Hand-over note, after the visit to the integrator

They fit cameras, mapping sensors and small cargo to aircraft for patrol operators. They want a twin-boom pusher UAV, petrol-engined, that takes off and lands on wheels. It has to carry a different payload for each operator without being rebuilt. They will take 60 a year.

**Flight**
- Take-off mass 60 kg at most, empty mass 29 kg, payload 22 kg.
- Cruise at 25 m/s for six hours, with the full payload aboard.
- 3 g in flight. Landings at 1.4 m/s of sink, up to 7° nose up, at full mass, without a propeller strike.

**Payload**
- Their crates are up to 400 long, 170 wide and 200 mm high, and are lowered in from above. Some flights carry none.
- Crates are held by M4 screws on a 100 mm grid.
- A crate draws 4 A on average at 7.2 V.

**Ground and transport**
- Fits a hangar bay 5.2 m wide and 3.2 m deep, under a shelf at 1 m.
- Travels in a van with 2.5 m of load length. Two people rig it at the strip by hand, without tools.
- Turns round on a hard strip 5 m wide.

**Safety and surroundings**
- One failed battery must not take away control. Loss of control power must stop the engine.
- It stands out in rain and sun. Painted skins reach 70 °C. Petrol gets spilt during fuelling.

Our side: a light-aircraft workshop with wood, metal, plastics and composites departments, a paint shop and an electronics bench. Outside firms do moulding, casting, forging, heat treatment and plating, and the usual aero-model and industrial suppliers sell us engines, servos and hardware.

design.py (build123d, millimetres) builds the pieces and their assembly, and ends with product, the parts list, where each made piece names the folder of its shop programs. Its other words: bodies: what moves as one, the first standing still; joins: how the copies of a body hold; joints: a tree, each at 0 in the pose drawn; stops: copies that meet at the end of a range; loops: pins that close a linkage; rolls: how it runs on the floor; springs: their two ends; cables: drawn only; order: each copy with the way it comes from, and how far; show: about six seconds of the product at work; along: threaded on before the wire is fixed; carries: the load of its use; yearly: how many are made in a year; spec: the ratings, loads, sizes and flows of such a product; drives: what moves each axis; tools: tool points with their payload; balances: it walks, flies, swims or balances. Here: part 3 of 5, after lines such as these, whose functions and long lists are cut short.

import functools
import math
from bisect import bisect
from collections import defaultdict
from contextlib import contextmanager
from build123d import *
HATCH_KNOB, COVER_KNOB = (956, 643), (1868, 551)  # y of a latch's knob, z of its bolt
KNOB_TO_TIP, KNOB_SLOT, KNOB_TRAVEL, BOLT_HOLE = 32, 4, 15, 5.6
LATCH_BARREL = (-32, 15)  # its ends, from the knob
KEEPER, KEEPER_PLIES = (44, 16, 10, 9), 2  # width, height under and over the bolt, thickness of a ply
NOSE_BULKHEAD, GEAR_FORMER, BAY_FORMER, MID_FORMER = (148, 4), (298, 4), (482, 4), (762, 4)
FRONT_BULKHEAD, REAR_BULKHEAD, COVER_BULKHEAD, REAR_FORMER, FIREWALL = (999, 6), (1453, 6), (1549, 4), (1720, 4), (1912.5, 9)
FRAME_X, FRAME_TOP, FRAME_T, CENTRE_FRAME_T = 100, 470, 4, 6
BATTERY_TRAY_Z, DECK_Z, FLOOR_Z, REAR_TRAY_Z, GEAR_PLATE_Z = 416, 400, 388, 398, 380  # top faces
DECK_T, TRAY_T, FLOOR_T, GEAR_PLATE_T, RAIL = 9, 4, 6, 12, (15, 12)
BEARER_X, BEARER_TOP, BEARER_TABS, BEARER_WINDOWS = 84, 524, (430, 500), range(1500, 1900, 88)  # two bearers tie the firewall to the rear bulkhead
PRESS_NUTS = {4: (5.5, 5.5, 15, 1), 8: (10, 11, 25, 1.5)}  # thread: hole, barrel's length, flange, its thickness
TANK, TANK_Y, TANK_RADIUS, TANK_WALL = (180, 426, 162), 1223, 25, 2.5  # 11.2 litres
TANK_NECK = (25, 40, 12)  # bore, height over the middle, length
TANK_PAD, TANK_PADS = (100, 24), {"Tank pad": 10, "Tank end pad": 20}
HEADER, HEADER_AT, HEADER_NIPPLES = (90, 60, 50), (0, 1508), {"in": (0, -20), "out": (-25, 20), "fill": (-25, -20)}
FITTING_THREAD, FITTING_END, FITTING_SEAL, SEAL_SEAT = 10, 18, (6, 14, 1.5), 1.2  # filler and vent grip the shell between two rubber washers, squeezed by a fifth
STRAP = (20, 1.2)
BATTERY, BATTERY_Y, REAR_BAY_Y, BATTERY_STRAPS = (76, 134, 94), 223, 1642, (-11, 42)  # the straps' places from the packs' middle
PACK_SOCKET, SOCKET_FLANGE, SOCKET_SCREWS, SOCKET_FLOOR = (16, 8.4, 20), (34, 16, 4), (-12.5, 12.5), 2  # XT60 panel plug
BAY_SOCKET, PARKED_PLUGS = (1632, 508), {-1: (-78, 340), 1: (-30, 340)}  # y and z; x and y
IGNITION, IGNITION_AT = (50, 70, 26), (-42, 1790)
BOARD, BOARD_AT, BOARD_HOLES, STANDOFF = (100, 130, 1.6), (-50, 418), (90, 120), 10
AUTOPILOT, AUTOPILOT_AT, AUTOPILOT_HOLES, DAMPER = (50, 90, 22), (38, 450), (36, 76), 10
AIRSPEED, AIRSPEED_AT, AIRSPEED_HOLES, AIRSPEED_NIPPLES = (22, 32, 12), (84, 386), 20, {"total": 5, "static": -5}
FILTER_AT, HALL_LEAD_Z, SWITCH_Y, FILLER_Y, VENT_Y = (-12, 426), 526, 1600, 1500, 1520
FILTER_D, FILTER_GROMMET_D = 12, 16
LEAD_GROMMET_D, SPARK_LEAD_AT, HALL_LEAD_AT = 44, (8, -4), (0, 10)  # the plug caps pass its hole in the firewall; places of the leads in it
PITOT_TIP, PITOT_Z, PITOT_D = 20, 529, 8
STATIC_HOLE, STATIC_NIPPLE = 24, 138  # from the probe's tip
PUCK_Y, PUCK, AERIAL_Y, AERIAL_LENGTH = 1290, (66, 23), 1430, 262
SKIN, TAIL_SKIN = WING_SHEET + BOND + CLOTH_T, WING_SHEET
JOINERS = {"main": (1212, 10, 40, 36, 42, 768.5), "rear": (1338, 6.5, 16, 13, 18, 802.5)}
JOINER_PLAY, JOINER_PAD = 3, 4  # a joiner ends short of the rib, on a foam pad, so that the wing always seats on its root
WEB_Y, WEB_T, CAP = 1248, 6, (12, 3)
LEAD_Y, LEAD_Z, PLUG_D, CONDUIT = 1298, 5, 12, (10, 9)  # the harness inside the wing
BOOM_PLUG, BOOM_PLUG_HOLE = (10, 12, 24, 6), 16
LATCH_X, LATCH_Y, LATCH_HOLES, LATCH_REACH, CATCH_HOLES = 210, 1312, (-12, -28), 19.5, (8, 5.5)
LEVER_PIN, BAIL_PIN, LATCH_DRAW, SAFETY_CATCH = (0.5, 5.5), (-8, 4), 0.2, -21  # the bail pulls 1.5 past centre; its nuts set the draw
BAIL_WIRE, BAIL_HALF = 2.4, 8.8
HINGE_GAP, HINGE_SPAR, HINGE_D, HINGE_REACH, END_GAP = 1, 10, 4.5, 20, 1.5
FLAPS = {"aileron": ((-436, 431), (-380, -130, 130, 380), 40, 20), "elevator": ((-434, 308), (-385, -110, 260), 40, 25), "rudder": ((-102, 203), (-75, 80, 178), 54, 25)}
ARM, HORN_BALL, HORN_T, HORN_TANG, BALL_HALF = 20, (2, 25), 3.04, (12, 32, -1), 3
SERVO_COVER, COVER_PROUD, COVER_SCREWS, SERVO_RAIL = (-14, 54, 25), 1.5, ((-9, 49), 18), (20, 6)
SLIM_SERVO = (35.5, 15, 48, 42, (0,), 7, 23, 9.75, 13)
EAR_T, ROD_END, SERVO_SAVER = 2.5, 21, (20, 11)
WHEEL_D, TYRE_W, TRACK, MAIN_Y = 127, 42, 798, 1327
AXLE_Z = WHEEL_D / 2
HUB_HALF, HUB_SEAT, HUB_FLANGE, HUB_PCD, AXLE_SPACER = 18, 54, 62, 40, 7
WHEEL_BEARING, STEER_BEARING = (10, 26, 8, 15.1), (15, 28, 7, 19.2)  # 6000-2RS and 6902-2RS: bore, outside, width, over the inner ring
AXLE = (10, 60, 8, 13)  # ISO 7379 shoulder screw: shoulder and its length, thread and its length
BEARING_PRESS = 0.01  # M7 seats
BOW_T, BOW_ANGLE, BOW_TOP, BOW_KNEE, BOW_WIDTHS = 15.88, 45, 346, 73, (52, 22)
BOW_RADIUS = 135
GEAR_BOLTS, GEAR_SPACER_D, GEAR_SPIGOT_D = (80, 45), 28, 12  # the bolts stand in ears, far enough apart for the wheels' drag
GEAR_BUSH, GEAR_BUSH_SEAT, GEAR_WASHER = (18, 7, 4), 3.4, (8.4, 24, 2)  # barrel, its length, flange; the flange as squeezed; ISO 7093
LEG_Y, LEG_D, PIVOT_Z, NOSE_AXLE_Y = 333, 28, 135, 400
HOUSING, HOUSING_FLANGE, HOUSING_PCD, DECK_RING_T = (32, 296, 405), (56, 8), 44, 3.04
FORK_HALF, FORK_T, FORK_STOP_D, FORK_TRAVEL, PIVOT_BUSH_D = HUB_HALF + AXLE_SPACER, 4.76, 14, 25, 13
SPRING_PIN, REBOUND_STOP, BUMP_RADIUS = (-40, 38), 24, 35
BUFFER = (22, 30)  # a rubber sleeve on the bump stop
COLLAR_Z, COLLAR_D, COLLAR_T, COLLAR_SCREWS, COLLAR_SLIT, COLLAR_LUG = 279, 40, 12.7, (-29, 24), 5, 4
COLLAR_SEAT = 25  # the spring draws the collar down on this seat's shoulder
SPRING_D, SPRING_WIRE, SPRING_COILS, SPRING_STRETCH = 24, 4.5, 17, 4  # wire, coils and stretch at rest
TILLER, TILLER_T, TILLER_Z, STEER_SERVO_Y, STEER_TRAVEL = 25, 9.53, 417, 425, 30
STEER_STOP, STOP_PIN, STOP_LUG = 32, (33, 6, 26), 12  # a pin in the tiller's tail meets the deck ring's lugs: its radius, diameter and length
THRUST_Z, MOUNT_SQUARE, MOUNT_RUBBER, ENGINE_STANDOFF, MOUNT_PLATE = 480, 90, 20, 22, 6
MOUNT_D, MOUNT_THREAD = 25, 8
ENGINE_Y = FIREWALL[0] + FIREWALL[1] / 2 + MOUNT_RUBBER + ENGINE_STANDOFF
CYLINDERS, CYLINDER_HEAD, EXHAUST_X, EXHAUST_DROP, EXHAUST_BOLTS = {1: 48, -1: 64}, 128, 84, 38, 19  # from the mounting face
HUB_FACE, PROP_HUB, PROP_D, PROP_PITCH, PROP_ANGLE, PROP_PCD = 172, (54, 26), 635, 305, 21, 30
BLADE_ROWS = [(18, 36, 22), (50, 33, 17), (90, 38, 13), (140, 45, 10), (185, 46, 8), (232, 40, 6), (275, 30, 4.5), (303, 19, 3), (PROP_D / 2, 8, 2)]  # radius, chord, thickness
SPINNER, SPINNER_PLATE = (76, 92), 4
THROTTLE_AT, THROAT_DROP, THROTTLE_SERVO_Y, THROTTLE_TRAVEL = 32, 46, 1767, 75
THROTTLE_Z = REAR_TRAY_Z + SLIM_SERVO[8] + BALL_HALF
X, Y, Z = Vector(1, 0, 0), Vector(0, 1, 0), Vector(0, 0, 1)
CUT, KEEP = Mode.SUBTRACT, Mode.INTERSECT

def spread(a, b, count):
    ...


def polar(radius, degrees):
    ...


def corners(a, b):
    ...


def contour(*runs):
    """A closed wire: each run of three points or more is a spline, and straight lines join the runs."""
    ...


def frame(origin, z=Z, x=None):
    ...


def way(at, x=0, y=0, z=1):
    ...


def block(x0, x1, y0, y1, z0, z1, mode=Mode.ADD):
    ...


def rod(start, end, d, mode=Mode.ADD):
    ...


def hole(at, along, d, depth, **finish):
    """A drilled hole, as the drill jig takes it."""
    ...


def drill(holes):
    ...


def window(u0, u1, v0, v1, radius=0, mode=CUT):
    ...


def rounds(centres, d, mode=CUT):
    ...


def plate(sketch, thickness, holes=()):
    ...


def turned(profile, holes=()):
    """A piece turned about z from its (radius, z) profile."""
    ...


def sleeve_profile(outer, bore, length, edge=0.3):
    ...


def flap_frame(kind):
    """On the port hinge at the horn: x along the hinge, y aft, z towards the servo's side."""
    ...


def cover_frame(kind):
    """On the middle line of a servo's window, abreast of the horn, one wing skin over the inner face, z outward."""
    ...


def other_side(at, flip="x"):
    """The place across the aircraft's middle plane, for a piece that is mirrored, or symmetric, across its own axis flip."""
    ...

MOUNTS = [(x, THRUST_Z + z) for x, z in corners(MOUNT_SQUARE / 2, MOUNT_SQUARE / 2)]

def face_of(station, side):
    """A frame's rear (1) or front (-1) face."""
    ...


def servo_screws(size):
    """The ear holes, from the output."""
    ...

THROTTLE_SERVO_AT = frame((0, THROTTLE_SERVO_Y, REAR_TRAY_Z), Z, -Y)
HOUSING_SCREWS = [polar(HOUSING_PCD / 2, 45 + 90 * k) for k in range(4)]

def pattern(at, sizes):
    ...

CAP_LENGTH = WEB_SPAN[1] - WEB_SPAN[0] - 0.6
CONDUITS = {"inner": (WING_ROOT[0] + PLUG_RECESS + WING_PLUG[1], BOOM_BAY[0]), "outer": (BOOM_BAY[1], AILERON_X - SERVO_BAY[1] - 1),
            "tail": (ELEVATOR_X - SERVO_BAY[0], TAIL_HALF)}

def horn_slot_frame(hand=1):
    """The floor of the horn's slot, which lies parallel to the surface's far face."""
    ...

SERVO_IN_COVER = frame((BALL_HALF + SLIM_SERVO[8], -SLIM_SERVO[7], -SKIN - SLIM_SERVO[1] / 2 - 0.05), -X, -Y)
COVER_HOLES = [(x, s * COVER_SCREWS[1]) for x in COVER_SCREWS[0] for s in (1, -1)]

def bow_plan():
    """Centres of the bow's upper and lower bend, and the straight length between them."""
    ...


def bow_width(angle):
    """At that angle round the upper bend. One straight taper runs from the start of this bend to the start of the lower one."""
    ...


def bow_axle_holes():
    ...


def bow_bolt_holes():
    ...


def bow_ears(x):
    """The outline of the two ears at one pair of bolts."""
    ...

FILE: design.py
def make_main_bow():
    shoulder, knee, _ = bow_plan()
    def across(centre, angle, width):
        out = Vector(polar(1, angle)[1], 0, polar(1, angle)[0])
        return Face.make_rect(width, BOW_T, Plane(centre + out * (BOW_RADIUS + BOW_T / 2), x_dir=Y, z_dir=Y.cross(out)))
    with BuildPart() as bow:
        block(0, shoulder.X, -BOW_WIDTHS[0] / 2, BOW_WIDTHS[0] / 2, BOW_TOP - BOW_T, BOW_TOP)
        extrude(Pos(0, 0, BOW_TOP - BOW_T) * bow_ears(GEAR_BOLTS[0]), BOW_T, Z)
        loft([across(shoulder, angle, bow_width(angle)) for angle in spread(0, BOW_ANGLE, 7)])
        loft([across(shoulder, BOW_ANGLE, bow_width(BOW_ANGLE)), across(knee, BOW_ANGLE, BOW_WIDTHS[1])], ruled=True)
        revolve(across(knee, BOW_ANGLE, BOW_WIDTHS[1]), Axis(knee, Y), 90 - BOW_ANGLE)
        with BuildSketch(Plane.YZ.offset(knee.X + BOW_RADIUS)):
            rounds([(0, AXLE_Z)], BOW_WIDTHS[1], Mode.ADD)
            window(-BOW_WIDTHS[1], BOW_WIDTHS[1], AXLE_Z, 200)
            window(-BOW_WIDTHS[1] / 2, BOW_WIDTHS[1] / 2, AXLE_Z, BOW_KNEE, mode=Mode.ADD)
        extrude(amount=BOW_T)
        mirror(about=Plane.YZ)
        drill(bow_axle_holes() + bow_bolt_holes())
    return bow.part


GEAR_SHOULDER = GEAR_PLATE_Z - GEAR_PLATE_T - BOW_TOP - GEAR_BUSH_SEAT
GEAR_SPACER_LENGTH = GEAR_SHOULDER + BOW_T + 2 * GEAR_BUSH_SEAT
GEAR_SPACER_PROFILE = [*sleeve_profile(GEAR_SPACER_D, GEAR_WASHER[0], GEAR_SHOULDER)[:-1], (GEAR_SPIGOT_D / 2, GEAR_SHOULDER),
                       *sleeve_profile(GEAR_SPIGOT_D, GEAR_WASHER[0], GEAR_SPACER_LENGTH)[3:]]
AXLE_WASHER = 4
AXLE_SPACER_PROFILE, AXLE_WASHER_PROFILE, HUB_SPACER_PROFILE = (sleeve_profile(14, AXLE[0] + 0.2, length)
                                                                for length in (AXLE_SPACER, AXLE_WASHER, 2 * (HUB_HALF - WHEEL_BEARING[2])))
HUB_BORE, HUB_SHOULDER = WHEEL_BEARING[1] - BEARING_PRESS, 23
HUB_PROFILE = [(HUB_SHOULDER / 2, 0), (HUB_SEAT / 2 - 0.5, 0), (HUB_SEAT / 2, 0.5), (HUB_SEAT / 2, HUB_HALF - 4),
               (HUB_FLANGE / 2, HUB_HALF - 4), (HUB_FLANGE / 2, HUB_HALF - 1), (HUB_FLANGE / 2 - 1, HUB_HALF), (HUB_BORE / 2 + 0.4, HUB_HALF),
               (HUB_BORE / 2, HUB_HALF - 0.4), (HUB_BORE / 2, HUB_HALF - WHEEL_BEARING[2]), (HUB_SHOULDER / 2, HUB_HALF - WHEEL_BEARING[2])]


def make_gear_spacer():
    return turned(GEAR_SPACER_PROFILE)


def make_axle_spacer():
    return turned(AXLE_SPACER_PROFILE)


def make_axle_washer():
    return turned(AXLE_WASHER_PROFILE)


def make_hub_spacer():
    return turned(HUB_SPACER_PROFILE)


def hub_holes():
    """Three clear and three tapped, so that two like halves screw together."""
    return ([hole((*polar(HUB_PCD / 2, 120 * k), 0), Z, 3.4, HUB_HALF + 2) for k in range(3)] +
            [hole((*polar(HUB_PCD / 2, 60 + 120 * k), 0), Z, 2.5, HUB_HALF + 2, tap=3, tap_depth=9) for k in range(3)])


def make_hub_half():
    return turned(HUB_PROFILE, hub_holes())


LEG_FOOT, LEG_TOP = PIVOT_Z - LEG_D / 2, TILLER_Z + TILLER_T + 1.5
RING_SHOULDER = STEER_BEARING[3] - 0.6  # it bears on the inner ring only
LEG_PROFILE = [(0, LEG_FOOT), (LEG_D / 2 - 1.5, LEG_FOOT), (LEG_D / 2, LEG_FOOT + 1.5), (LEG_D / 2, COLLAR_Z - COLLAR_T / 2),
               (COLLAR_SEAT / 2, COLLAR_Z - COLLAR_T / 2), (COLLAR_SEAT / 2, HOUSING[1] - 2), (COLLAR_SEAT / 2 - 0.5, HOUSING[1] - 1.5),
               (RING_SHOULDER / 2, HOUSING[1] - 1.5), (RING_SHOULDER / 2, HOUSING[1]), (STEER_BEARING[0] / 2, HOUSING[1]),
               (STEER_BEARING[0] / 2, LEG_TOP - 0.8), (STEER_BEARING[0] / 2 - 0.8, LEG_TOP), (0, LEG_TOP)]
TILLER_HUB = 27


def leg_holes():
    return [hole((LEG_D / 2, 0, PIVOT_Z), -X, PIVOT_BUSH_D - 0.3, LEG_D + 6, ream=PIVOT_BUSH_D),
            hole((0, -STEER_BEARING[0] / 2, TILLER_Z + TILLER_T / 2), Y, 3.8, STEER_BEARING[0] + 5, ream=4)]


def make_nose_leg():
    return turned(LEG_PROFILE, leg_holes())


def housing_profile():
    (d, low, high), (flange, thick), (_, ring, width, _) = HOUSING, HOUSING_FLANGE, STEER_BEARING
    deck, seat = DECK_Z - DECK_T, ring - BEARING_PRESS
    return [(seat / 2 + 0.4, low), (d / 2 - 1, low), (d / 2, low + 1), (d / 2, deck - thick), (flange / 2, deck - thick), (flange / 2, deck), (d / 2, deck),
            (d / 2, high - 1), (d / 2 - 1, high), (seat / 2 + 0.4, high), (seat / 2, high - 0.4), (seat / 2, high - width),
            (12, high - width), (12, low + width), (seat / 2, low + width), (seat / 2, low + 0.4)]


def housing_holes():
    return [hole((x, y, DECK_Z - DECK_T), -Z, 3.3, HOUSING_FLANGE[1] + 4, tap=4, tap_depth=HOUSING_FLANGE[1] + 2) for x, y in HOUSING_SCREWS]


def make_steering_housing():
    return turned(housing_profile(), housing_holes())


def make_deck_ring():
    """It spreads the housing's screws over the plywood, and its two lugs stop the tiller."""
    reach, pin, _ = STOP_PIN
    lug = STEER_STOP + math.degrees(math.asin((pin + STOP_LUG) / 2 / reach))
    with BuildSketch() as outline:
        Circle(HOUSING_FLANGE[0] / 2)
        for angle in (180 - lug, 180 + lug):
            with Locations(polar(reach / 2, angle)):
                SlotCenterToCenter(reach, STOP_LUG, rotation=angle)
        rounds([(0, 0)], HOUSING[0] + 0.8)
        rounds(HOUSING_SCREWS, 4.5)
    return plate(outline, DECK_RING_T)


TILLER_SPACER_PROFILE = sleeve_profile(RING_SHOULDER, STEER_BEARING[0] + 0.5, TILLER_Z - HOUSING[2])
STEERING_SPACER_PROFILE = sleeve_profile(19.05, 15.75, HOUSING[2] - HOUSING[1] - 2 * STEER_BEARING[2])  # 3/4 in tube


def make_steering_spacer():
    return turned(STEERING_SPACER_PROFILE)


def make_tiller_spacer():
    return turned(TILLER_SPACER_PROFILE)


def tiller_holes():
    return [hole((0, 0, TILLER_T / 2), -Z, STEER_BEARING[0] - 0.5, TILLER_T + 7, ream=STEER_BEARING[0] + 0.03),
            hole((TILLER, 0, TILLER_T / 2), -Z, 2.5, TILLER_T + 3, tap=3, tap_depth=TILLER_T + 1.5),
            hole((-STOP_PIN[0], 0, TILLER_T / 2), -Z, STOP_PIN[1] - 0.2, TILLER_T + 4, ream=STOP_PIN[1] - 0.02),
            hole((0, -TILLER_HUB / 2, 0), Y, 3.8, TILLER_HUB + 4, ream=4)]


def make_tiller():
    with BuildSketch() as outline:
        RectangleRounded(TILLER_HUB, TILLER_HUB, 6)
        with Locations((TILLER / 2, 0)):
            SlotCenterToCenter(TILLER, 11)
        with Locations((-STOP_PIN[0] / 2, 0)):
            SlotCenterToCenter(STOP_PIN[0], 15)
    return plate(outline, TILLER_T, tiller_holes())


STOP_Y, BUFFER_Y = (LEG_D + FORK_STOP_D) / 2, (LEG_D + BUFFER[0]) / 2
# From the pivot, as (y, z): the two stops meet the leg at the ends of the stroke
FORK_POINTS = {"pivot": (0, 0), "spring": SPRING_PIN, "rebound": (-STOP_Y, REBOUND_STOP),
               "bump": polar(BUMP_RADIUS, math.degrees(math.acos(BUFFER_Y / BUMP_RADIUS)) - FORK_TRAVEL)}
FORK_AXLE = (NOSE_AXLE_Y - LEG_Y, AXLE_Z - PIVOT_Z)


def make_fork_plate():
    with BuildSketch() as outline:
        for a, b, width in ((SPRING_PIN, (0, 0), 28), ((0, 0), FORK_AXLE, 24), ((0, 0), FORK_POINTS["bump"], 18)):
            with Locations(((a[0] + b[0]) / 2, (a[1] + b[1]) / 2)):
                SlotCenterToCenter(math.dist(a, b), width, rotation=math.degrees(math.atan2(b[1] - a[1], b[0] - a[0])))
        rounds(FORK_POINTS.values(), 5.3)
        rounds([FORK_AXLE], AXLE[0] + 0.2)
    return plate(outline, FORK_T)


def fork_bar_profile(d):
    """A bar between the fork's plates, tapped M5 at both ends."""
    return [(0, 13), (2.5, 13), *sleeve_profile(d, 5, 2 * FORK_HALF), (2.5, 2 * FORK_HALF - 13), (0, 2 * FORK_HALF - 13)]


FORK_PIN_D, PIN_GROOVE = 9.92, (8.6, 3.6)  # the groove holds the spring's hook on one pin and grease on the other
PIVOT_BUSH_PROFILE = sleeve_profile(PIVOT_BUSH_D + 0.045, 10, 2 * FORK_HALF - 0.4, 0.5)


def make_fork_pin():
    floor, width = PIN_GROOVE
    with BuildPart() as pin:
        add(turned(fork_bar_profile(FORK_PIN_D)))
        with Locations((0, 0, FORK_HALF - width / 2)):
            add(make_ring(floor, 2 * FORK_PIN_D, width), mode=CUT)
    return pin.part


def make_fork_stop():
    return turned(fork_bar_profile(FORK_STOP_D))


def make_pivot_bush():
    return turned(PIVOT_BUSH_PROFILE)


COLLAR_HALF = COLLAR_SLIT / 2 + COLLAR_LUG


def collar_holes():
    return [hole((COLLAR_HALF, y, 0), -X, 4.2, COLLAR_LUG + 3) for y in COLLAR_SCREWS]


def make_spring_collar():
    """One of two like halves, which two screws draw tight on the leg."""
    with BuildSketch() as outline:
        Circle(COLLAR_D / 2)
        window(-COLLAR_HALF, COLLAR_HALF, COLLAR_SCREWS[0] - 6, COLLAR_SCREWS[1] + 5, 1, Mode.ADD)
        rounds([(0, 0)], COLLAR_SEAT)
        window(-60, COLLAR_SLIT / 2, -60, 60)
    return plate(outline, COLLAR_T, collar_holes())


SPRING_TOP, SPRING_FOOT = Vector(0, LEG_Y + COLLAR_SCREWS[0], COLLAR_Z), Vector(0, LEG_Y + SPRING_PIN[0], PIVOT_Z + SPRING_PIN[1])
SPRING_WAY = (SPRING_TOP - SPRING_FOOT).normalized()
# Its lower hook lies in the pin's groove, its upper hook over the collar's M4 screw
SPRING_START = SPRING_FOOT - SPRING_WAY * (PIN_GROOVE[0] + SPRING_WIRE) / 2
SPRING_FITTED = round((SPRING_TOP - SPRING_START).length + (4 + SPRING_WIRE) / 2, 1)
SPRING_FREE = SPRING_FITTED - SPRING_STRETCH


def make_nose_spring():
    mean = SPRING_D - SPRING_WIRE
    with BuildPart() as spring:
        with Locations((0, 0, mean - SPRING_WIRE)):
            add(make_ring(mean - SPRING_WIRE, SPRING_D, SPRING_FITTED - 2 * (mean - SPRING_WIRE)))
        with Locations((0, 0, mean / 2), (0, 0, SPRING_FITTED - mean / 2)):
            Torus(mean / 2, SPRING_WIRE / 2, rotation=(90, 0, 0))
        block(-SPRING_D, SPRING_D, -SPRING_D, SPRING_D, 0, SPRING_FITTED, KEEP)
    return spring.part


ENGINE_STANDOFF_PROFILE = sleeve_profile(16, 6.4, ENGINE_STANDOFF)


def make_engine_standoff():
    return turned(ENGINE_STANDOFF_PROFILE)


def make_power_board():
    with BuildPart() as board:
        with BuildSketch():
            Rectangle(*BOARD[:2])
            rounds(pattern((0, 0), BOARD_HOLES), 3.2)
        extrude(amount=BOARD[2])
    return board.part


# ---------------------------------------------------------------- standard parts
def socket(d, top, depth):
    with BuildSketch(Plane.XY.offset(top)) as key:
        RegularPolygon(d / 2, 6, major_radius=False)
    extrude(key.sketch, amount=-depth, mode=CUT)


def shank(d, length):
    return [(0, -length), (0.4 * d, -length), (d / 2, 0.1 * d - length), (d / 2, 0)]


def make_cap_screw(d, length):
    """ISO 4762"""
    head, key = {2: (3.8, 1.5), 3: (5.5, 2.5), 4: (7, 3), 5: (8.5, 4), 6: (10, 5), 8: (13, 6)}[d]
    with BuildPart() as screw:
        add(turned([*shank(d, length), (head / 2, 0), (head / 2, 0.9 * d), (0.45 * head, d), (0, d)]))
        socket(key, d, 0.55 * d)
    return screw.part


def make_axle():
    """ISO 7379"""
    shoulder, length, d, threaded = AXLE
    r = shoulder / 2 - 0.01
    with BuildPart() as screw:
        add(turned([*((x, z - length) for x, z in shank(d, threaded)), (r, -length), (r, 0), (8, 0), (8, 6.3), (7.3, 7), (0, 7)]))
        socket(5, 7, 4)
    return screw.part


def make_button_screw(d, length):
    """ISO 7380"""
    head, key = {3: (5.7, 2), 4: (7.6, 2.5), 5: (9.5, 3), 6: (10.5, 4), 8: (14, 5)}[d]
    with BuildPart() as screw:
        with BuildSketch(Plane.XZ):
            dome = [(head / 2, 0.08 * d), (0.39 * head, 0.37 * d), (0.2 * head, 0.55 * d)]
            add(Face(contour(*[[p] for p in shank(d, length)], [(head / 2, 0)], dome, [(0, 0.55 * d)])))
        revolve(axis=Axis.Z)
        socket(key, 0.55 * d, 0.35 * d)
    return screw.part


def make_tapping_screw(d, length):
    head, high = 1.9 * d, 0.83 * d
    with BuildPart() as screw:
        add(turned([(0, -length), (0.1 * d, -length), (d / 2, 0.8 * d - length), (d / 2, 0), (head / 2, 0), (head / 2, 0.55 * high), (head / 3, high), (0, high)]))
        for a, b in ((0.5, 0.1), (0.1, 0.5)):
            block(-a * d, a * d, -b * d, b * d, 0.45 * high, high, CUT)
    return screw.part


def make_nut(d, flats, high, collar=0):
    with BuildPart() as nut:
        with BuildSketch():
            RegularPolygon(flats / 2, 6, major_radius=False)
        extrude(amount=high)
        if collar:
            rod((0, 0, high), (0, 0, high + collar), 0.92 * flats)
        rod((0, 0, 0), (0, 0, high + collar), d, CUT)
    return nut.part


def make_ring(bore, outer, length):
    """A washer, a bearing's ring or a tube, standing on z = 0."""
    return turned([(bore / 2, 0), (outer / 2, 0), (outer / 2, length), (bore / 2, length)])


def make_press_nut(d):
    """Its flange stands on z = 0, its ribbed barrel reaches down into the plywood."""
    seat, length, flange, thick = PRESS_NUTS[d]
    barrel = seat / 2 + 0.03
    return turned([(d / 2, -length), (barrel - 0.3, -length), (barrel, 0.5 - length), (barrel, 0), (flange / 2, 0), (flange / 2, thick), (d / 2, thick)])


def make_gear_bush():
    """Its flange stands on z = 0. Its barrel is pushed into the ear below, and grips the spigot."""
    seat, length, flange = GEAR_BUSH
    bore, barrel = GEAR_SPIGOT_D / 2 - 0.15, seat / 2 + 0.15
    return turned([(bore, -length), (barrel - 0.6, -length), (barrel, 0.6 - length), (barrel, 0), (GEAR_SPACER_D / 2, 0), (GEAR_SPACER_D / 2, flange), (bore, flange)])


def make_inner_ring(size):
    bore, _, width, split = size
    return make_ring(bore, split, width)


def make_outer_ring(size):
    _, outer, width, split = size
    return make_ring(split + 0.1, outer, width)


def make_joiner_pad(which):
    return turned([(0, 0), (JOINERS[which][2] / 2, 0), (JOINERS[which][2] / 2, JOINER_PAD), (0, JOINER_PAD)])


def make_conduit(which):
    return make_ring(*CONDUIT[::-1], CONDUITS[which][1] - CONDUITS[which][0])


def make_spar_cap():
    with BuildPart() as strip:
        block(-CAP_LENGTH / 2, CAP_LENGTH / 2, -CAP[0] / 2, CAP[0] / 2, 0, CAP[1])
    return strip.part


def make_dowel(d, length):
    return turned([(0, 0), (0.42 * d, 0), (d / 2, 0.15 * d), (d / 2, length - 0.15 * d), (0.42 * d, length), (0, length)])


def make_threaded_rod(d, length):
    return turned([*shank(d, length), (0, 0)])


def make_wing_nut():
    """DIN 315, M6"""
    with BuildPart() as nut:
        for side in (-1, 1):
            with BuildSketch(Plane.XZ):
                rounds([(side * 11.4, 11.9)], 10.2, Mode.ADD)
                rounds([(side * 3.8, 4)], 5.8, Mode.ADD)
                make_hull()
            extrude(amount=1.15, both=True)
        Cone(6.5, 5, 8, align=(Align.CENTER, Align.CENTER, Align.MIN))
        rod((0, 0, 0), (0, 0, 20), 6, CUT)
    return nut.part


def make_rod_end():
    """Female, M3: the bore along z, the shank along x."""
    with BuildPart() as body:
        Cylinder(6, 4.5)
        rod((5, 0, 0), (ROD_END, 0, 0), 6)
        rod((ROD_END - 10, 0, 0), (ROD_END, 0, 0), 3, CUT)
        Sphere(4, mode=CUT)
    return body.part


def make_rod_end_ball():
    with BuildPart() as ball:
        Sphere(3.97)
        Box(8, 8, 2 * BALL_HALF, mode=KEEP)
        Cylinder(1.5, 8, mode=CUT)
    return ball.part


def make_hinge_fork():
    with BuildPart() as half:
        rod((0, -HINGE_REACH, 0), (0, -3, 0), HINGE_D)
        rod((-1.6, 0, 0), (1.6, 0, 0), 3)
        block(-1.6, 1.6, -3, 0, -0.9, 0.9)
        block(-0.75, 0.75, -1.7, 2, -2, 2, CUT)
        rod((-1, 0, 0), (1, 0, 0), 1.2)
    return half.part


def make_hinge_tongue():
    with BuildPart() as half:
        rod((0, 3, 0), (0, HINGE_REACH, 0), HINGE_D)
        rod((-0.7, 0, 0), (0.7, 0, 0), 3)
        block(-0.7, 0.7, 0, 3, -0.9, 0.9)
        rod((-1, 0, 0), (1, 0, 0), 1.26, CUT)
    return half.part


def make_servo_case(size):
    """The ears' underside on z = 0, the output along z."""
    length, width, ears, _, across, top, bottom, offset, _ = size
    with BuildPart() as case:
        with BuildSketch(Plane.XY.offset(-bottom)):
            window(-offset - length / 2, length / 2 - offset, -width / 2, width / 2, 1.5, Mode.ADD)
        extrude(amount=top + bottom)
        with BuildSketch():
            window(-offset - ears / 2, ears / 2 - offset, 1.5 - width / 2, width / 2 - 1.5, 1.5, Mode.ADD)
            rounds(servo_screws(size), 2.4 if len(across) == 1 else 3.2)
        extrude(amount=EAR_T)
        rod((0, 0, top), (0, 0, top + 1.5), 12)
        rod((0, 0, top - 6), (0, 0, top + 2), 6, CUT)
    return case.part


def make_servo_output(size, saver=False):
    """The splined shaft with the aluminium arm that is clamped on it, or on a servo saver's sprung cam; the arm points along y."""
    top, face = size[5], size[8]
    with BuildPart() as output:
        with BuildSketch(Plane.XY.offset(face - 3)):
            Circle(5)
            rounds([(0, ARM)], 7.4, Mode.ADD)
            make_hull()
            rounds([(0, ARM)], 3)
        extrude(amount=3)
        rod((0, 0, top - 5.95), (0, 0, face + 1), 5.94)
        if saver:
            rod((0, 0, face - 3 - SERVO_SAVER[1]), (0, 0, face - 3), SERVO_SAVER[0])
    return output.part


def make_plug(d, body, nose):
    """Its shoulder on z = 0, its nose along z."""
    return turned([(0, -body), (d / 2, -body), (d / 2, 0), (d / 3, 0), (d / 3, nose - 1), (d / 3 - 0.6, nose), (0, nose)])


def make_socket(d, body, nose):
    return turned([(d / 3 + 0.6, 0), (d / 2, 0), (d / 2, body), (0, body), (0, nose + 0.3), (d / 3 + 0.1, nose + 0.3), (d / 3 + 0.1, 0.6)])

def make_pack_socket():
    """Its flange lies under z = 0, with two M3 inserts; its mouth points up."""
    length, width, high = PACK_SOCKET
    with BuildPart() as body:
        Box(*PACK_SOCKET)
        with BuildSketch():
            RectangleRounded(*SOCKET_FLANGE[:2], 4)
            rounds([(x, 0) for x in SOCKET_SCREWS], 3)
        extrude(amount=-SOCKET_FLANGE[2])
        block(1 - length / 2, length / 2 - 1, 1 - width / 2, width / 2 - 1, SOCKET_FLOOR, high / 2, CUT)
    return body.part


def make_boom_socket():
    """Its mouth on z = 0, its body above."""
    d, length, _, threaded = BOOM_PLUG
    return turned([(4, 0), (d / 2, 0), (d / 2, length), (0, length), (0, threaded + 1), (4, threaded + 1)])


def make_boom_plug():
    """Its threaded ring stands on z = 0, its grip and body hang below."""
    d, _, length, threaded = BOOM_PLUG
    return turned([(0, -length), (2.5, -length), (d / 2 - 0.5, 8 - length), (d / 2 - 0.5, -8), (d / 2, -8), (d / 2, 0), (4, 0), (4, threaded), (0, threaded)])


def make_latch_base():
    """With the sprung safety catch that snaps over the shut lever."""
    x, z = LEVER_PIN
    with BuildPart() as base:
        block(-33, 4, -5, 5, 0, 1.5)
        block(-3, 4, -5, 5, 0, 8)
        drill([hole((screw, 0, 0), Z, 3.2, 2) for screw in LATCH_HOLES])
        rod((x, -6.4, z), (x, 6.4, z), 2.5)
        with BuildSketch(Plane.XZ):
            with Locations((SAFETY_CATCH, 0)):
                Polygon((0, 0), (0.8, 0), (0.8, 11.4), (0, 11.4), (-1.2, 9.5), (0, 9.5), align=None)
        extrude(amount=2, both=True)
    return base.part


def make_latch_lever():
    """Its cross pin ends in two eyes, where a nut and a lock nut set each leg of the bail."""
    x, z = BAIL_PIN
    with BuildPart() as lever:
        with BuildSketch(Plane.XZ):
            Polygon((-39, 10), (-32, 7.6), (-12, 1.8), (4, 1.8), (4, 9.4), (-32, 9.4), (-39, 11.4), align=None)
        extrude(amount=6.2, both=True)
        block(-33, 5, -5.15, 5.15, 0, 8.3, CUT)
        block(SAFETY_CATCH - 0.1, SAFETY_CATCH + 2.4, -2.2, 2.2, 0, 12, CUT)
        rod((LEVER_PIN[0], -7, LEVER_PIN[1]), (LEVER_PIN[0], 7, LEVER_PIN[1]), 2.6, CUT)
        drill([hole((screw, 0, 0), Z, 6.5, 12) for screw in LATCH_HOLES])
        for s in (1, -1):
            rod((x, s * 5.5, z), (x, s * BAIL_HALF, z), 2.5)
            rod((x - 5.5, s * BAIL_HALF, z), (x + 2, s * BAIL_HALF, z), 4.6)
            rod((x - 6, s * BAIL_HALF, z), (x + 3, s * BAIL_HALF, z), BAIL_WIRE + 0.05, CUT)
    return lever.part


def make_latch_bail():
    """Spring wire with threaded legs, drawn into the hook that it pulls on."""
    (x, z), end = BAIL_PIN, LATCH_REACH + BAIL_WIRE / 2 - LATCH_DRAW
    with BuildPart() as bail:
        with BuildLine():
            path = FilletPolyline((x - 8, -BAIL_HALF, z), (end, -BAIL_HALF, z), (end, BAIL_HALF, z), (x - 8, BAIL_HALF, z), radius=2.5)
        with BuildSketch(Plane((x - 8, -BAIL_HALF, z), z_dir=X)):
            Circle(BAIL_WIRE / 2)
        sweep(path=path)
    return bail.part


def make_catch_plate():
    """The bail bears on its hook at x = 0."""
    with BuildPart() as catch:
        with BuildSketch():
            window(0, 12.4, -10, 10, 1.5, Mode.ADD)
            rounds([(CATCH_HOLES[0], s * CATCH_HOLES[1]) for s in (1, -1)], 3.4)
        extrude(amount=1)
        with BuildSketch(Plane.XZ):
            Polygon((-1, 0), (1, 0), (1, 1), (0, 1), (0, 6.4), (2, 6.6), (2, 7.6), (-1, 7.2), align=None)
        extrude(amount=5, both=True)
    return catch.part


def make_hatch_latch():
    """The barrel of a sprung bolt, along y; the knob stands at y = 0."""
    front, rear = LATCH_BARREL
    with BuildPart() as barrel:
        rod((0, front, 0), (0, rear, 0), 10)
        rod((0, front + 2, 0), (0, rear, 0), 5.1, CUT)
        block(-1.6, 1.6, -KNOB_TRAVEL - 1.5, 1.5, 0, 6, CUT)
    return barrel.part


def make_hatch_bolt():
    with BuildPart() as bolt:
        rod((0, -12, 0), (0, KNOB_TO_TIP - 2, 0), 5)
        add(Solid.make_cone(2.5, 1.2, 2, Plane((0, KNOB_TO_TIP - 2, 0), z_dir=Y)))
        rod((0, 0, 0), (0, 0, 38), 3)
    return bolt.part


def make_tyre():
    half, outer = TYRE_W / 2, WHEEL_D / 2
    bead, bore, recess = 1.1 * (HUB_HALF - 4), HUB_SEAT - 2, HUB_FLANGE - 2  # it is stretched over the hub, and the flanges squeeze its bead
    flank = [(recess / 2, HUB_HALF), (38, half - 0.5), (46, half), (55, half - 3), (61, half - 10), (outer, 0)]
    seat = [(recess / 2, bead), (bore / 2, bead)]
    with BuildPart() as tyre:
        with BuildSketch(Plane.XZ):
            add(Face(contour(flank + [(r, -z) for r, z in flank[-2::-1]], *[[(r, -z)] for r, z in seat], *[[p] for p in seat[::-1]])))
        revolve(axis=Axis.Z)
    return tyre.part


# ---------------------------------------------------------------- engine and propeller, bought
def make_engine():
    """An air-cooled flat twin: its mounting face on y = 0, its shaft along y."""
    reach = MOUNT_SQUARE / 2
    with BuildPart() as engine:
        with BuildSketch(Plane.XZ):
            Circle(38)
            for turn in (45, -45):
                SlotCenterToCenter(2 * math.hypot(reach, reach), 18, rotation=turn)
            rounds(corners(reach, reach), 6.4)
        extrude(amount=-MOUNT_PLATE)
        with BuildSketch():
            Polygon((0, MOUNT_PLATE), (33, MOUNT_PLATE), (33, 98), (20, 122), (20, HUB_FACE - 17), (0, HUB_FACE - 17), align=None)
        revolve(axis=Axis.Y)
        for side, y in CYLINDERS.items():
            rod((side * 20, y, 0), (side * (CYLINDER_HEAD - 12), y, 0), 52)
            block(side * 26, side * 38, y - 30, y + 30, -28, 28)
            for x in range(46, CYLINDER_HEAD - 11, 7):
                with BuildSketch(Plane.YZ.offset(side * x)):
                    window(y - 35, y + 35, -34, 34, 12, Mode.ADD)
                extrude(amount=1, both=True)
            for z in (-28, -20, -12, 12, 20, 28):
                block(side * (CYLINDER_HEAD - 12), side * CYLINDER_HEAD, y - 28, y + 28, z - 1, z + 1)
            rod((side * (CYLINDER_HEAD - 12), y, 0), (side * (CYLINDER_HEAD + 20), y, 0), 10)
            block(side * (EXHAUST_X - 14), side * (EXHAUST_X + 14), y - 25, y + 25, -EXHAUST_DROP, -16)
            drill([hole((side * EXHAUST_X, y + k * EXHAUST_BOLTS, -EXHAUST_DROP), Z, d, 12) for k, d in ((1, 5), (-1, 5), (0, 18))])
        block(-16, 16, THROTTLE_AT - 18, THROTTLE_AT + 40, THROTTLE_Z + 8 - THRUST_Z, -25)
        rod((FILTER_AT[0], THROTTLE_AT - 18, FILTER_AT[1] - THRUST_Z), (FILTER_AT[0], THROTTLE_AT - 26, FILTER_AT[1] - THRUST_Z), 4)
        drill([hole((0, THROTTLE_AT - 18, -THROAT_DROP), Y, 18, 45), hole((0, THROTTLE_AT, -70), Z, 5.1, 34), hole((0, HUB_FACE, 0), -Y, 17.1, 90)])
    return engine.part


PROP_BOLTS = [polar(PROP_PCD / 2, 60 * k) for k in range(6)]
PILOT_END = SPINNER_PLATE + PROP_HUB[1] + 20


def make_crankshaft():
    """Along z, the face of its propeller hub on z = 0."""
    return turned([(0, -89.9), (8.5, -89.9), (8.5, -16), (25, -16), (25, 0), (5, 0), (5, PILOT_END), (0, PILOT_END)],
                  [hole((*p, 0), -Z, 5, 15) for p in PROP_BOLTS] + [hole((0, 0, PILOT_END), -Z, 5, 15)])


def make_throttle():
    """The butterfly on its shaft, with the lever along x; the rod end's centre lies on z = 0."""
    with BuildPart() as throttle:
        with BuildSketch(Plane.XY.offset(BALL_HALF)):
            with Locations((ARM / 2, 0)):
                SlotCenterToCenter(ARM, 8)
            rounds([(ARM, 0)], 3)
        extrude(amount=3)
        rod((0, 0, BALL_HALF), (0, 0, THRUST_Z - THROTTLE_Z - 36.1), 5)
        centre = Vector(0, 0, THRUST_Z - THROTTLE_Z - THROAT_DROP)
        rod(centre - (X + Y) * 0.3, centre + (X + Y) * 0.3, 17.4)
    return throttle.part


SILENCER = (48, 70, 62)


def make_silencer():
    """Its flange on z = 0, its can and stack below."""
    with BuildPart() as can:
        Box(*SILENCER, align=(Align.CENTER, Align.CENTER, Align.MAX))
        fillet(can.edges().filter_by(Axis.Y), 10)
        rod((0, 0, -SILENCER[2]), (0, 0, -SILENCER[2] - 80), 20)
        block(-18, 18, -14, 14, 2 - SILENCER[2], -2, CUT)
        drill([hole((0, k * EXHAUST_BOLTS, 0), -Z, d, 150) for k, d in ((1, 5.3), (-1, 5.3), (0, 18))])
    return can.part


def make_plug_cap():
    """On the plug along z, its lead's elbow along x."""
    with BuildPart() as cap:
        add(turned([(5, 0), (9, 0), (9, 36), (7, 40), (0, 40), (0, 20), (5, 20)]))
        rod((0, 0, 30), (30, 0, 30), 11)
    return cap.part


def make_propeller():
    """Two blades along x, the hub along z from z = 0. Turning right-handed about z, it drives the air along z."""
    hub, thick = PROP_HUB
    twist = lambda r: -min(math.degrees(math.atan(PROP_PITCH / (2 * math.pi * r))), 36)
    sections = [Wire.make_ellipse(chord / 2, t / 2, Plane((r, 0, thick / 2), x_dir=(0, *polar(1, twist(r))), z_dir=X)) for r, chord, t in BLADE_ROWS]
    with BuildPart() as propeller:
        with PolarLocations(0, 2):
            add(Solid.make_loft(sections))
        block(-PROP_D, PROP_D, -60, 60, 0.3, thick - 0.3, KEEP)
        rod((0, 0, 0), (0, 0, thick), hub)
        drill([hole((*p, 0), Z, 5.2, thick) for p in PROP_BOLTS] + [hole((0, 0, 0), Z, 10.05, thick)])
    return propeller.part


def make_propeller_disc(d):
    """The spinner's back plate, or the washer under the bolts."""
    return turned(sleeve_profile(d, 10.05, SPINNER_PLATE, 0.2), [hole((*p, 0), Z, 5.2, SPINNER_PLATE) for p in PROP_BOLTS])


SPINNER_SEAT = PILOT_END - SPINNER_PLATE + 30


def make_spinner():
    radius, length = SPINNER[0] / 2, SPINNER[1] - SPINNER_PLATE
    flank = lambda r, top, end: [(r * (1 - (z / top) ** 2.2) ** 0.62, z) for z in spread(0, end, 10)]
    with BuildPart() as cone:
        with BuildSketch(Plane.XZ):
            outer, inner = flank(radius, length, length - 1.6), flank(radius - 1.5, length - 2, SPINNER_SEAT - 5)
            add(Face(contour(outer, [(4.5, outer[-1][1])], [(4.5, SPINNER_SEAT)], [(2.6, SPINNER_SEAT)], [(2.6, SPINNER_SEAT - 5)], inner[::-1])))
        revolve(axis=Axis.Z)
        block(-60, 60, -19, 19, 0, PROP_HUB[1] + 1, CUT)
    return cone.part


def make_rubber_mount():
    r, top = MOUNT_D / 2, MOUNT_RUBBER
    return turned([(0, -18), (3, -18), (3, 0), (r, 0), (r, 2), (r - 0.7, top / 2), (r, top - 2), (r, top), (3, top), (3, top - MOUNT_THREAD), (0, top - MOUNT_THREAD)])


# ---------------------------------------------------------------- avionics and fuel fittings, bought
def make_unit(size, tapped=()):
    """A cased unit on z = 0, with M3 holes in its floor."""
    with BuildPart() as unit:
        with BuildSketch():
            RectangleRounded(*size[:2], 3)
        extrude(amount=size[2])
        fillet(unit.edges().group_by(Axis.Z)[-1], 2)
        if tapped:
            drill([hole((*p, 0), Z, 3, 6) for p in tapped])
    return unit.part


def make_damper():
    return turned([(0, 4.5), (1.5, 4.5), (1.5, 0), (5, 0), (4.2, DAMPER / 2), (5, DAMPER), (1.5, DAMPER), (1.5, DAMPER + 5), (0, DAMPER + 5)])


def make_strap(width, height, radius):
    """A closed loop round a unit and its tray, the tray's underside on z = 0."""
    with BuildPart() as strap:
        for grow, mode in ((STRAP[1], Mode.ADD), (0, CUT)):
            with BuildSketch(Plane.XZ) as loop:
                window(-width / 2 - grow, width / 2 + grow, -grow, height + grow, mode=Mode.ADD)
                fillet(loop.vertices().group_by(Axis.Y)[-1], radius + grow)
            extrude(amount=STRAP[0] / 2, both=True, mode=mode)
    return strap.part


def make_airspeed_sensor():
    with BuildPart() as sensor:
        add(make_unit(AIRSPEED, unit_holes(AIRSPEED_HOLES)))
        for x in AIRSPEED_NIPPLES.values():
            rod((x, -AIRSPEED[1] / 2, 7), (x, -AIRSPEED[1] / 2 - 8, 7), 4)
    return sensor.part


def make_header_tank():
    with BuildPart() as header:
        add(make_unit(HEADER))
        for x, y in HEADER_NIPPLES.values():
            rod((x, y, HEADER[2]), (x, y, HEADER[2] + 8), 4)
    return header.part


def make_tank_pad(thickness):
    with BuildPart() as pad:
        Box(*TANK_PAD, thickness, align=(Align.CENTER, Align.CENTER, Align.MIN))
    return pad.part


BUNG_PIPES = {"feed": (0, -7), "vent": (-6, 3.5)}


def make_tank_bung():
    """A rubber stopper with two brass pipes. Its centre screw draws a cap and an inner plate together, which swells it in the neck and behind it.
    z points out of the tank, from the neck's end."""
    bore, _, length = TANK_NECK
    barrel, foot = 1.12 * bore / 2, -length - TANK_WALL - 5
    with BuildPart() as bung:
        add(turned([(0, foot - 2), (11.5, foot - 2), (11.5, foot), (barrel, foot + 3), (barrel, 0), (16.5, 0), (16.5, 2), (3, 2), (3, 5), (0, 5)]))
        for x, y in BUNG_PIPES.values():
            rod((x, y, -30), (x, y, 14), 4)
            rod((x, y, -30), (x, y, 14), 3, CUT)
    return bung.part


def make_grommet(seat, bore):
    """Its flange stands on z = 0, its barrel fills the firewall below."""
    barrel, flange, foot = seat / 2 + 0.3, seat / 2 + 2, -FIREWALL[1]
    return turned([(bore / 2, foot), (barrel - 1, foot), (barrel, foot + 1), (barrel, 0), (flange, 0), (flange, 1), (flange - 1, 2), (bore / 2, 2)])


def make_split_grommet():
    """Slit to each bore, so that it goes round leads that are already through the firewall."""
    bores = [((s * SPARK_LEAD_AT[0], SPARK_LEAD_AT[1]), 6) for s in (1, -1)] + [(HALL_LEAD_AT, 3)]
    with BuildPart() as grommet:
        add(make_grommet(LEAD_GROMMET_D, 0))
        with BuildSketch():
            for (x, y), d in bores:
                rounds([(x, y)], d, Mode.ADD)
                with Locations(Pos(x, y) * Rot(0, 0, math.degrees(math.atan2(y, x)))):
                    window(0, LEAD_GROMMET_D / 2, -0.1, 0.1, mode=Mode.ADD)
        extrude(amount=FIREWALL[1] + 1, both=True, mode=CUT)
    return grommet.part


def make_fuel_filter():
    return turned([(1.5, -32), (2, -32), (2, -24), (FILTER_D / 2, -22), (FILTER_D / 2, 10), (2, 12), (2, 20), (1.5, 20)])


FITTING_STEM = [(1.5, -FITTING_END), (2, -FITTING_END), (2, -FITTING_THREAD), (3, -FITTING_THREAD), (3, 0), (FITTING_SEAL[1] / 2, 0), (FITTING_SEAL[1] / 2, 1)]


def make_fuel_filler():
    """A self-closing valve: its flange on z = 0, its thread and nipple below."""
    return turned([*FITTING_STEM, (6, 2), (0, 2), (0, -2), (1.5, -2)])


def make_fuel_vent():
    return turned([*FITTING_STEM, (2.5, 2), (2.5, 4), (1.5, 4)])


PITOT_LENGTH = face_of(NOSE_BULKHEAD, 1) + 22 - PITOT_TIP


def make_pitot_tube():
    """Total pressure passes along its axis to the rear nipple, static pressure from two holes in its flanks to the nipple at its side."""
    r = PITOT_D / 2
    with BuildPart() as probe:
        add(turned([(1, 0), (2.5, 0), (r, 4), (r, PITOT_LENGTH - 8), (2, PITOT_LENGTH - 8), (2, PITOT_LENGTH), (1, PITOT_LENGTH)]))
        rod((2, 0, STATIC_NIPPLE), (r + 8, 0, STATIC_NIPPLE), 4)
        with Locations((0, 0, STATIC_HOLE - 2)):
            add(make_ring(3.6, 6, STATIC_NIPPLE - STATIC_HOLE + 4), mode=CUT)
        drill([hole((s * r, 0, STATIC_HOLE), X * -s, 1, 1.5) for s in (1, -1)] + [hole((r + 8, 0, STATIC_NIPPLE), -X, 2, 9.6)])
    return probe.part


def make_gnss_puck():
    d, high = PUCK
    with BuildPart() as puck:
        add(turned([(0, -12), (5, -12), (5, 0), (d / 2, 0), (d / 2, 6), (d / 2 - 1, 6), (d / 2 - 1, high), (0, high)]))
        fillet(puck.edges().group_by(Axis.Z)[-1], 5)
    return puck.part


def make_rod_aerial():
    return turned([(0, -12), (5, -12), (5, 0), (8, 0), (8, 30), (6.5, 34), (6.5, 150), (3.5, AERIAL_LENGTH - 3), (2, AERIAL_LENGTH), (0, AERIAL_LENGTH)])


def make_ignition_switch():
    """Its case under z = 0, its bush and bat above."""
    with BuildPart() as switch:
        add(turned([(0, 0), (3, 0), (3, 8), (1.3, 8), (1.6, 17), (0, 18)]))
        block(-6.5, 6.5, -4, 4, -10, 0)
        for x in (-4, 4):
            block(x - 1, x + 1, -0.4, 0.4, -15, -10)
    return switch.part


# ---------------------------------------------------------------- where the pieces go, in the order of assembly
PLACES, BODIES = defaultdict(list), defaultdict(list, airframe=[])
JOINS, JOINTS, LOOPS, DRIVES, STEPS = [], [], [], [], [[]]


def triple(v):
    return [round(c, 4) for c in Vector(v)]


def entry(path):
    """The way that a piece comes in by, from its place outward."""
    if len(path) == 1:
        return {"from": triple(path[0].normalized()), "travel": round(path[0].length)}
    return {"path": [triple(move) for move in path]} if path else {}


def place(name, at, body="airframe", **joins):
    PLACES[name].append(at)
    copy = f"{name}-{len(PLACES[name])}"
    BODIES[body].append(copy)
    JOINS.extend([copy, other, kind] for kind, others in joins.items() for other in ([others] if isinstance(others, str) else others))
    return copy


def step(copies, *path, **how):
    STEPS[-1].append({"put": copies, **entry(path), **how})


def put(name, at, *path, body="airframe", **joins):
    """One step of the assembly: one copy, or a list of copies that come in the same way."""
    copies = [place(name, p, body, **joins) for p in (at if isinstance(at, list) else [at])]
    step(copies, *path)
    return copies if isinstance(at, list) else copies[0]


def drive_in(name, places, travel, body="airframe", **joins):
    """Screws, nuts and washers come in along their own z."""
    return put(name, places, way(places[0]) * travel, body=body, **joins)


@contextmanager
def group(name, *path, **how):
    STEPS.append([])
    yield
    steps = STEPS.pop()
    STEPS[-1].append({"group": name, "steps": steps})
    step(["@" + name], *path, **how)


def hinge(name, on, at, axis, **more):
    JOINTS.append({"name": name, "type": "hinge", "on": on, "moves": name, "at": triple(at), "axis": triple(axis), **more})


def sided(side):
    """For port (1) or starboard (-1): the name, and what takes a port place or a port vector there."""
    return "Port" if side > 0 else "Starboard", (lambda at, flip="x": at) if side > 0 else other_side, lambda v: Vector(side * v.X, v.Y, v.Z)


def crosswise(y, x=0, z=0):
    return frame((x, y, z), -Y, X)


def lengthwise(x, y=0, z=0):
    return frame((x, y, z), X, Y)


def bearing(size, at, inner, outer, seat):
    step([place(f"Bearing {size} outer ring", at, outer, press=seat), place(f"Bearing {size} inner ring", at, inner)], way(at) * 15)


def strap(name, at, *holds):
    step([place(name, at, tie=holds)], in_place="tied")


def pour(name, at, *into):
    copy = place(name, at, glue=into)
    step([copy], in_place="poured")
    return copy


def servo(kind, name, at, flips, *path):
    """Case and output; the output turns on a hinge of its own."""
    copies = [place(f"{kind} servo", flips(at, "y")), place(f"{kind} servo output", flips(at), name + " servo")]
    hinge(name + " servo", "airframe", flips(at).position, way(flips(at)))
    step(copies, *path)
    return copies


def pushrod(name, driven, driver, length, *path):
    """A threaded rod with two rod ends, from the driven lever's ball to the servo arm's; z of each frame points to its screw's head."""
    along, body = (driver.position - driven.position).normalized(), name + " rod"
    with group(body, *path):
        put(f"Pushrod {length}", frame((driver.position + driven.position) / 2 + along * (length / 2), along), body=body)
        for ball, owner, inward in ((driven, name, along), (driver, name + " servo", -along)):
            put("Nut M3 thin", frame(ball.position + inward * ROD_END, inward), inward * -20, body=body)
            step([place("Rod end", frame(ball.position, way(ball), inward), body), place("Rod end ball", ball, owner)], inward * -15)
    hinge(body, name, driven.position, way(driven))
    LOOPS.append({"between": [body, name + " servo"], "at": triple(driver.position), "axis": triple(way(driven))})


def ball_screw(ball, body, length=10):
    drive_in(f"Screw M3x{length}", [ball * Pos(0, 0, BALL_HALF)], length + 2, body)


def wheel(name, hub, at, carrier, *path):
    """Its axis along the frame's z."""
    halves = [at, at * Rot(0, 0, 60) * Rot(180, 0, 0)]
    seat = Pos(0, 0, HUB_HALF - WHEEL_BEARING[2])
    with group(name, *path):
        bearing(6000, halves[0] * seat, carrier, name, put(hub, halves[0], body=name))
        tyre = put("Tyre", at, way(at) * -45, body=name)
        put("Hub spacer", at * seat.inverse(), way(at) * -40, body=carrier)
        with group(name + " half", way(at) * -30):
            bearing(6000, halves[1] * seat, carrier, name, put(hub, halves[1], body=name))
        for half in halves:
            drive_in("Button screw M3x25", [half * Pos(*polar(HUB_PCD / 2, 120 * k), HUB_HALF) for k in range(3)], 28, name)
    hinge(name, carrier, at.position, X)
    return [name, tyre]


def control_surface(kind, side, spar):
    """The surface on its hinge points, its servo behind the cover, and the link between them."""
    Side, flips, turn = sided(side)
    name, at, cover = f"{Side.lower()} {kind}", flap_frame(kind), cover_frame(kind)
    seat, outward = cover * SERVO_IN_COVER, turn(way(cover))
    with group(name, turn(way(at, 0, 30, 0))):
        surface = put(f"{Side} {kind}", flips(at), body=name)
        put("Horn", flips(at * lengthwise(BALL_HALF + HORN_T / 2), "z"), turn(way(at * horn_slot_frame())) * 15, body=name, glue=surface)
        for x in FLAPS[kind][1]:
            pin = flips(at * Pos(x, 0, 0))
            step([place("Hinge fork", pin, glue=spar), place("Hinge tongue", pin, name, glue=surface)], turn(way(at, 0, -25, 0)))
    hinge(name, "airframe", flips(at).position, turn(way(at, 1, 0, 0)) * side, range=[-FLAPS[kind][3], FLAPS[kind][3]])
    with group(name + " servo", outward * 25):
        put(f"{Side} servo cover", flips(cover))
        motor = servo("Slim", name, seat, flips, outward * -40)
        drive_in("Tapping screw 2.2x9.5", [flips(seat * Pos(x, y, EAR_T)) for x, y in servo_screws(SLIM_SERVO)], 11)
    drive_in("Tapping screw 2.2x9.5", [flips(cover * Pos(x, y, COVER_PROUD)) for x, y in COVER_HOLES], 12)
    balls = [flips(at * frame((0, *HORN_BALL), -X)), flips(seat * Pos(0, ARM, SLIM_SERVO[8] + BALL_HALF))]
    pushrod(name, *balls, PUSHRODS[kind], way(balls[0]) * 15)
    ball_screw(balls[0], name, 14)
    drive_in("Lock nut M3", [balls[0] * frame((0, 0, -BALL_HALF - HORN_T), -Z)], 8, name)
    ball_screw(balls[1], name + " servo")
    DRIVES.append({"joint": name, "by": motor, "rated": 1, "peak": 2.5, "speed": 300})


def servo_rails(kind, flips, inward, skin):
    ends = [Pos(COVER_SCREWS[0][0], 0, 0), Pos(COVER_SCREWS[0][1], 0, 0) * Rot(0, 0, 180)]
    put("Servo rail", [flips(cover_frame(kind) * end * Pos(-SERVO_RAIL[0] / 4, 0, -SKIN - 0.05 - SERVO_RAIL[1] / 2), "y") for end in ends], inward * 30, glue=skin)


PUSHRODS = {"aileron": 25, "elevator": 25, "rudder": 40, "steering": 65, "throttle": 200}
LEG_AT, PIVOT_AT, ENGINE_AT = Pos(0, LEG_Y, 0), frame((0, LEG_Y, PIVOT_Z), X, Y), Pos(0, ENGINE_Y, THRUST_Z)
TANK_AT = Pos(0, TANK_Y, FLOOR_Z + TANK[2] / 2)
BUNG_AT = TANK_AT * frame((0, TANK[1] / 2 + TANK_NECK[2], TANK_NECK[1]), Y, -X)
TRAY_TOP = FRAME_TOP + TRAY_T
BAY_SOCKET_AT = {s: frame((s * (BEARER_X + FRAME_T / 2), *BAY_SOCKET), X * -s, Y) for s in (1, -1)}
PARKED_AT = {s: Pos(*at, FRAME_TOP) for s, at in PARKED_PLUGS.items()}
AS_IS = sided(1)[1]


def keeper(bulkhead, station, knob):
    """The plies that take a lid's bolt, on a bulkhead's front face."""
    for k in range(KEEPER_PLIES):
        y = face_of(station, -1) - (k + 1) * (KEEPER[3] + 0.05) + KEEPER[3] / 2
        bulkhead = put("Bolt keeper", crosswise(y, 0, knob[1]), Y * -15, glue=bulkhead)


def pack_socket(at):
    """Its flange lies behind the plywood, and two screws hold it from the front."""
    drive_in("Pack socket", [at], -15)
    drive_in("Screw M3x8", [at * Pos(x, 0, TRAY_T) for x in SOCKET_SCREWS], 10)


def strapped(name, places, seat, units, at, *path):
    """The straps are threaded through their seat while a finger can reach under it, and lie open until the packs are in."""
    straps = [place(name, p, tie=seat) for p in places]
    for copy in straps:
        step([copy], in_place="threaded")
    JOINS.extend([copy, pack, "tie"] for pack in put(units, at, *path) for copy in straps)


def build_engine_box(rear):
    """Tray, bearers and firewall make one box, which is tenoned into the rear bulkhead."""
    with group("engine box", Y * 20):
        tray = put("Rear tray", Pos(0, 0, REAR_TRAY_Z - TRAY_T / 2), glue=rear)
        for k in BATTERY_STRAPS:
            strap("Rear bay strap", Pos(0, REAR_BAY_Y + k, REAR_TRAY_Z - TRAY_T), tray)
        bearers = []
        for side in (1, -1):
            with group(f"{sided(side)[0].lower()} bearer", Z * 20):
                bearers += [put("Engine bearer", lengthwise(side * BEARER_X), glue=[tray, rear])]
                pack_socket(BAY_SOCKET_AT[side])
        bulkhead = put("Cover bulkhead", crosswise(COVER_BULKHEAD[0]), Y * -120, glue=tray)
        DRIVES.append({"joint": "throttle", "by": servo("Slim", "throttle", THROTTLE_SERVO_AT, AS_IS, Z * 30), "rated": 0.8, "peak": 2, "speed": 380})
        drive_in("Screw M2x10", [THROTTLE_SERVO_AT * Pos(x, y, EAR_T) for x, y in servo_screws(SLIM_SERVO)], 12)
        drive_in("Nut M2", [THROTTLE_SERVO_AT * frame((x, y, -TRAY_T), -Z) for x, y in servo_screws(SLIM_SERVO)], 6)
        for name, unit_name, at in (("Ignition", "Ignition unit", IGNITION_AT), ("Header", "Header tank", HEADER_AT)):
            strap(f"{name} strap", Pos(*at, REAR_TRAY_Z - TRAY_T), tray, put(unit_name, Pos(*at, REAR_TRAY_Z), Z * 140))
        former = put("Rear former", crosswise(REAR_FORMER[0]), Z * -160, glue=tray)
        with group("firewall", Y * 20):
            firewall = put("Firewall", crosswise(FIREWALL[0]), glue=[*bearers, tray])
            keeper(firewall, FIREWALL, COVER_KNOB)
            drive_in("Rubber mount", [frame((x, face_of(FIREWALL, 1), z), Y) for x, z in MOUNTS], 22)
            drive_in("Washer M6", [frame((x, face_of(FIREWALL, -1), z), -Y) for x, z in MOUNTS], 15)
            drive_in("Lock nut M6", [frame((x, face_of(FIREWALL, -1) - 1.6, z), -Y) for x, z in MOUNTS], 15)
            holder = drive_in("Filter grommet", [frame((FILTER_AT[0], face_of(FIREWALL, 1), FILTER_AT[1]), Y)], 15, press=firewall)
            drive_in("Fuel filter", [frame((FILTER_AT[0], FIREWALL[0], FILTER_AT[1]), Y)], 45, press=holder)
    return bulkhead, former, firewall
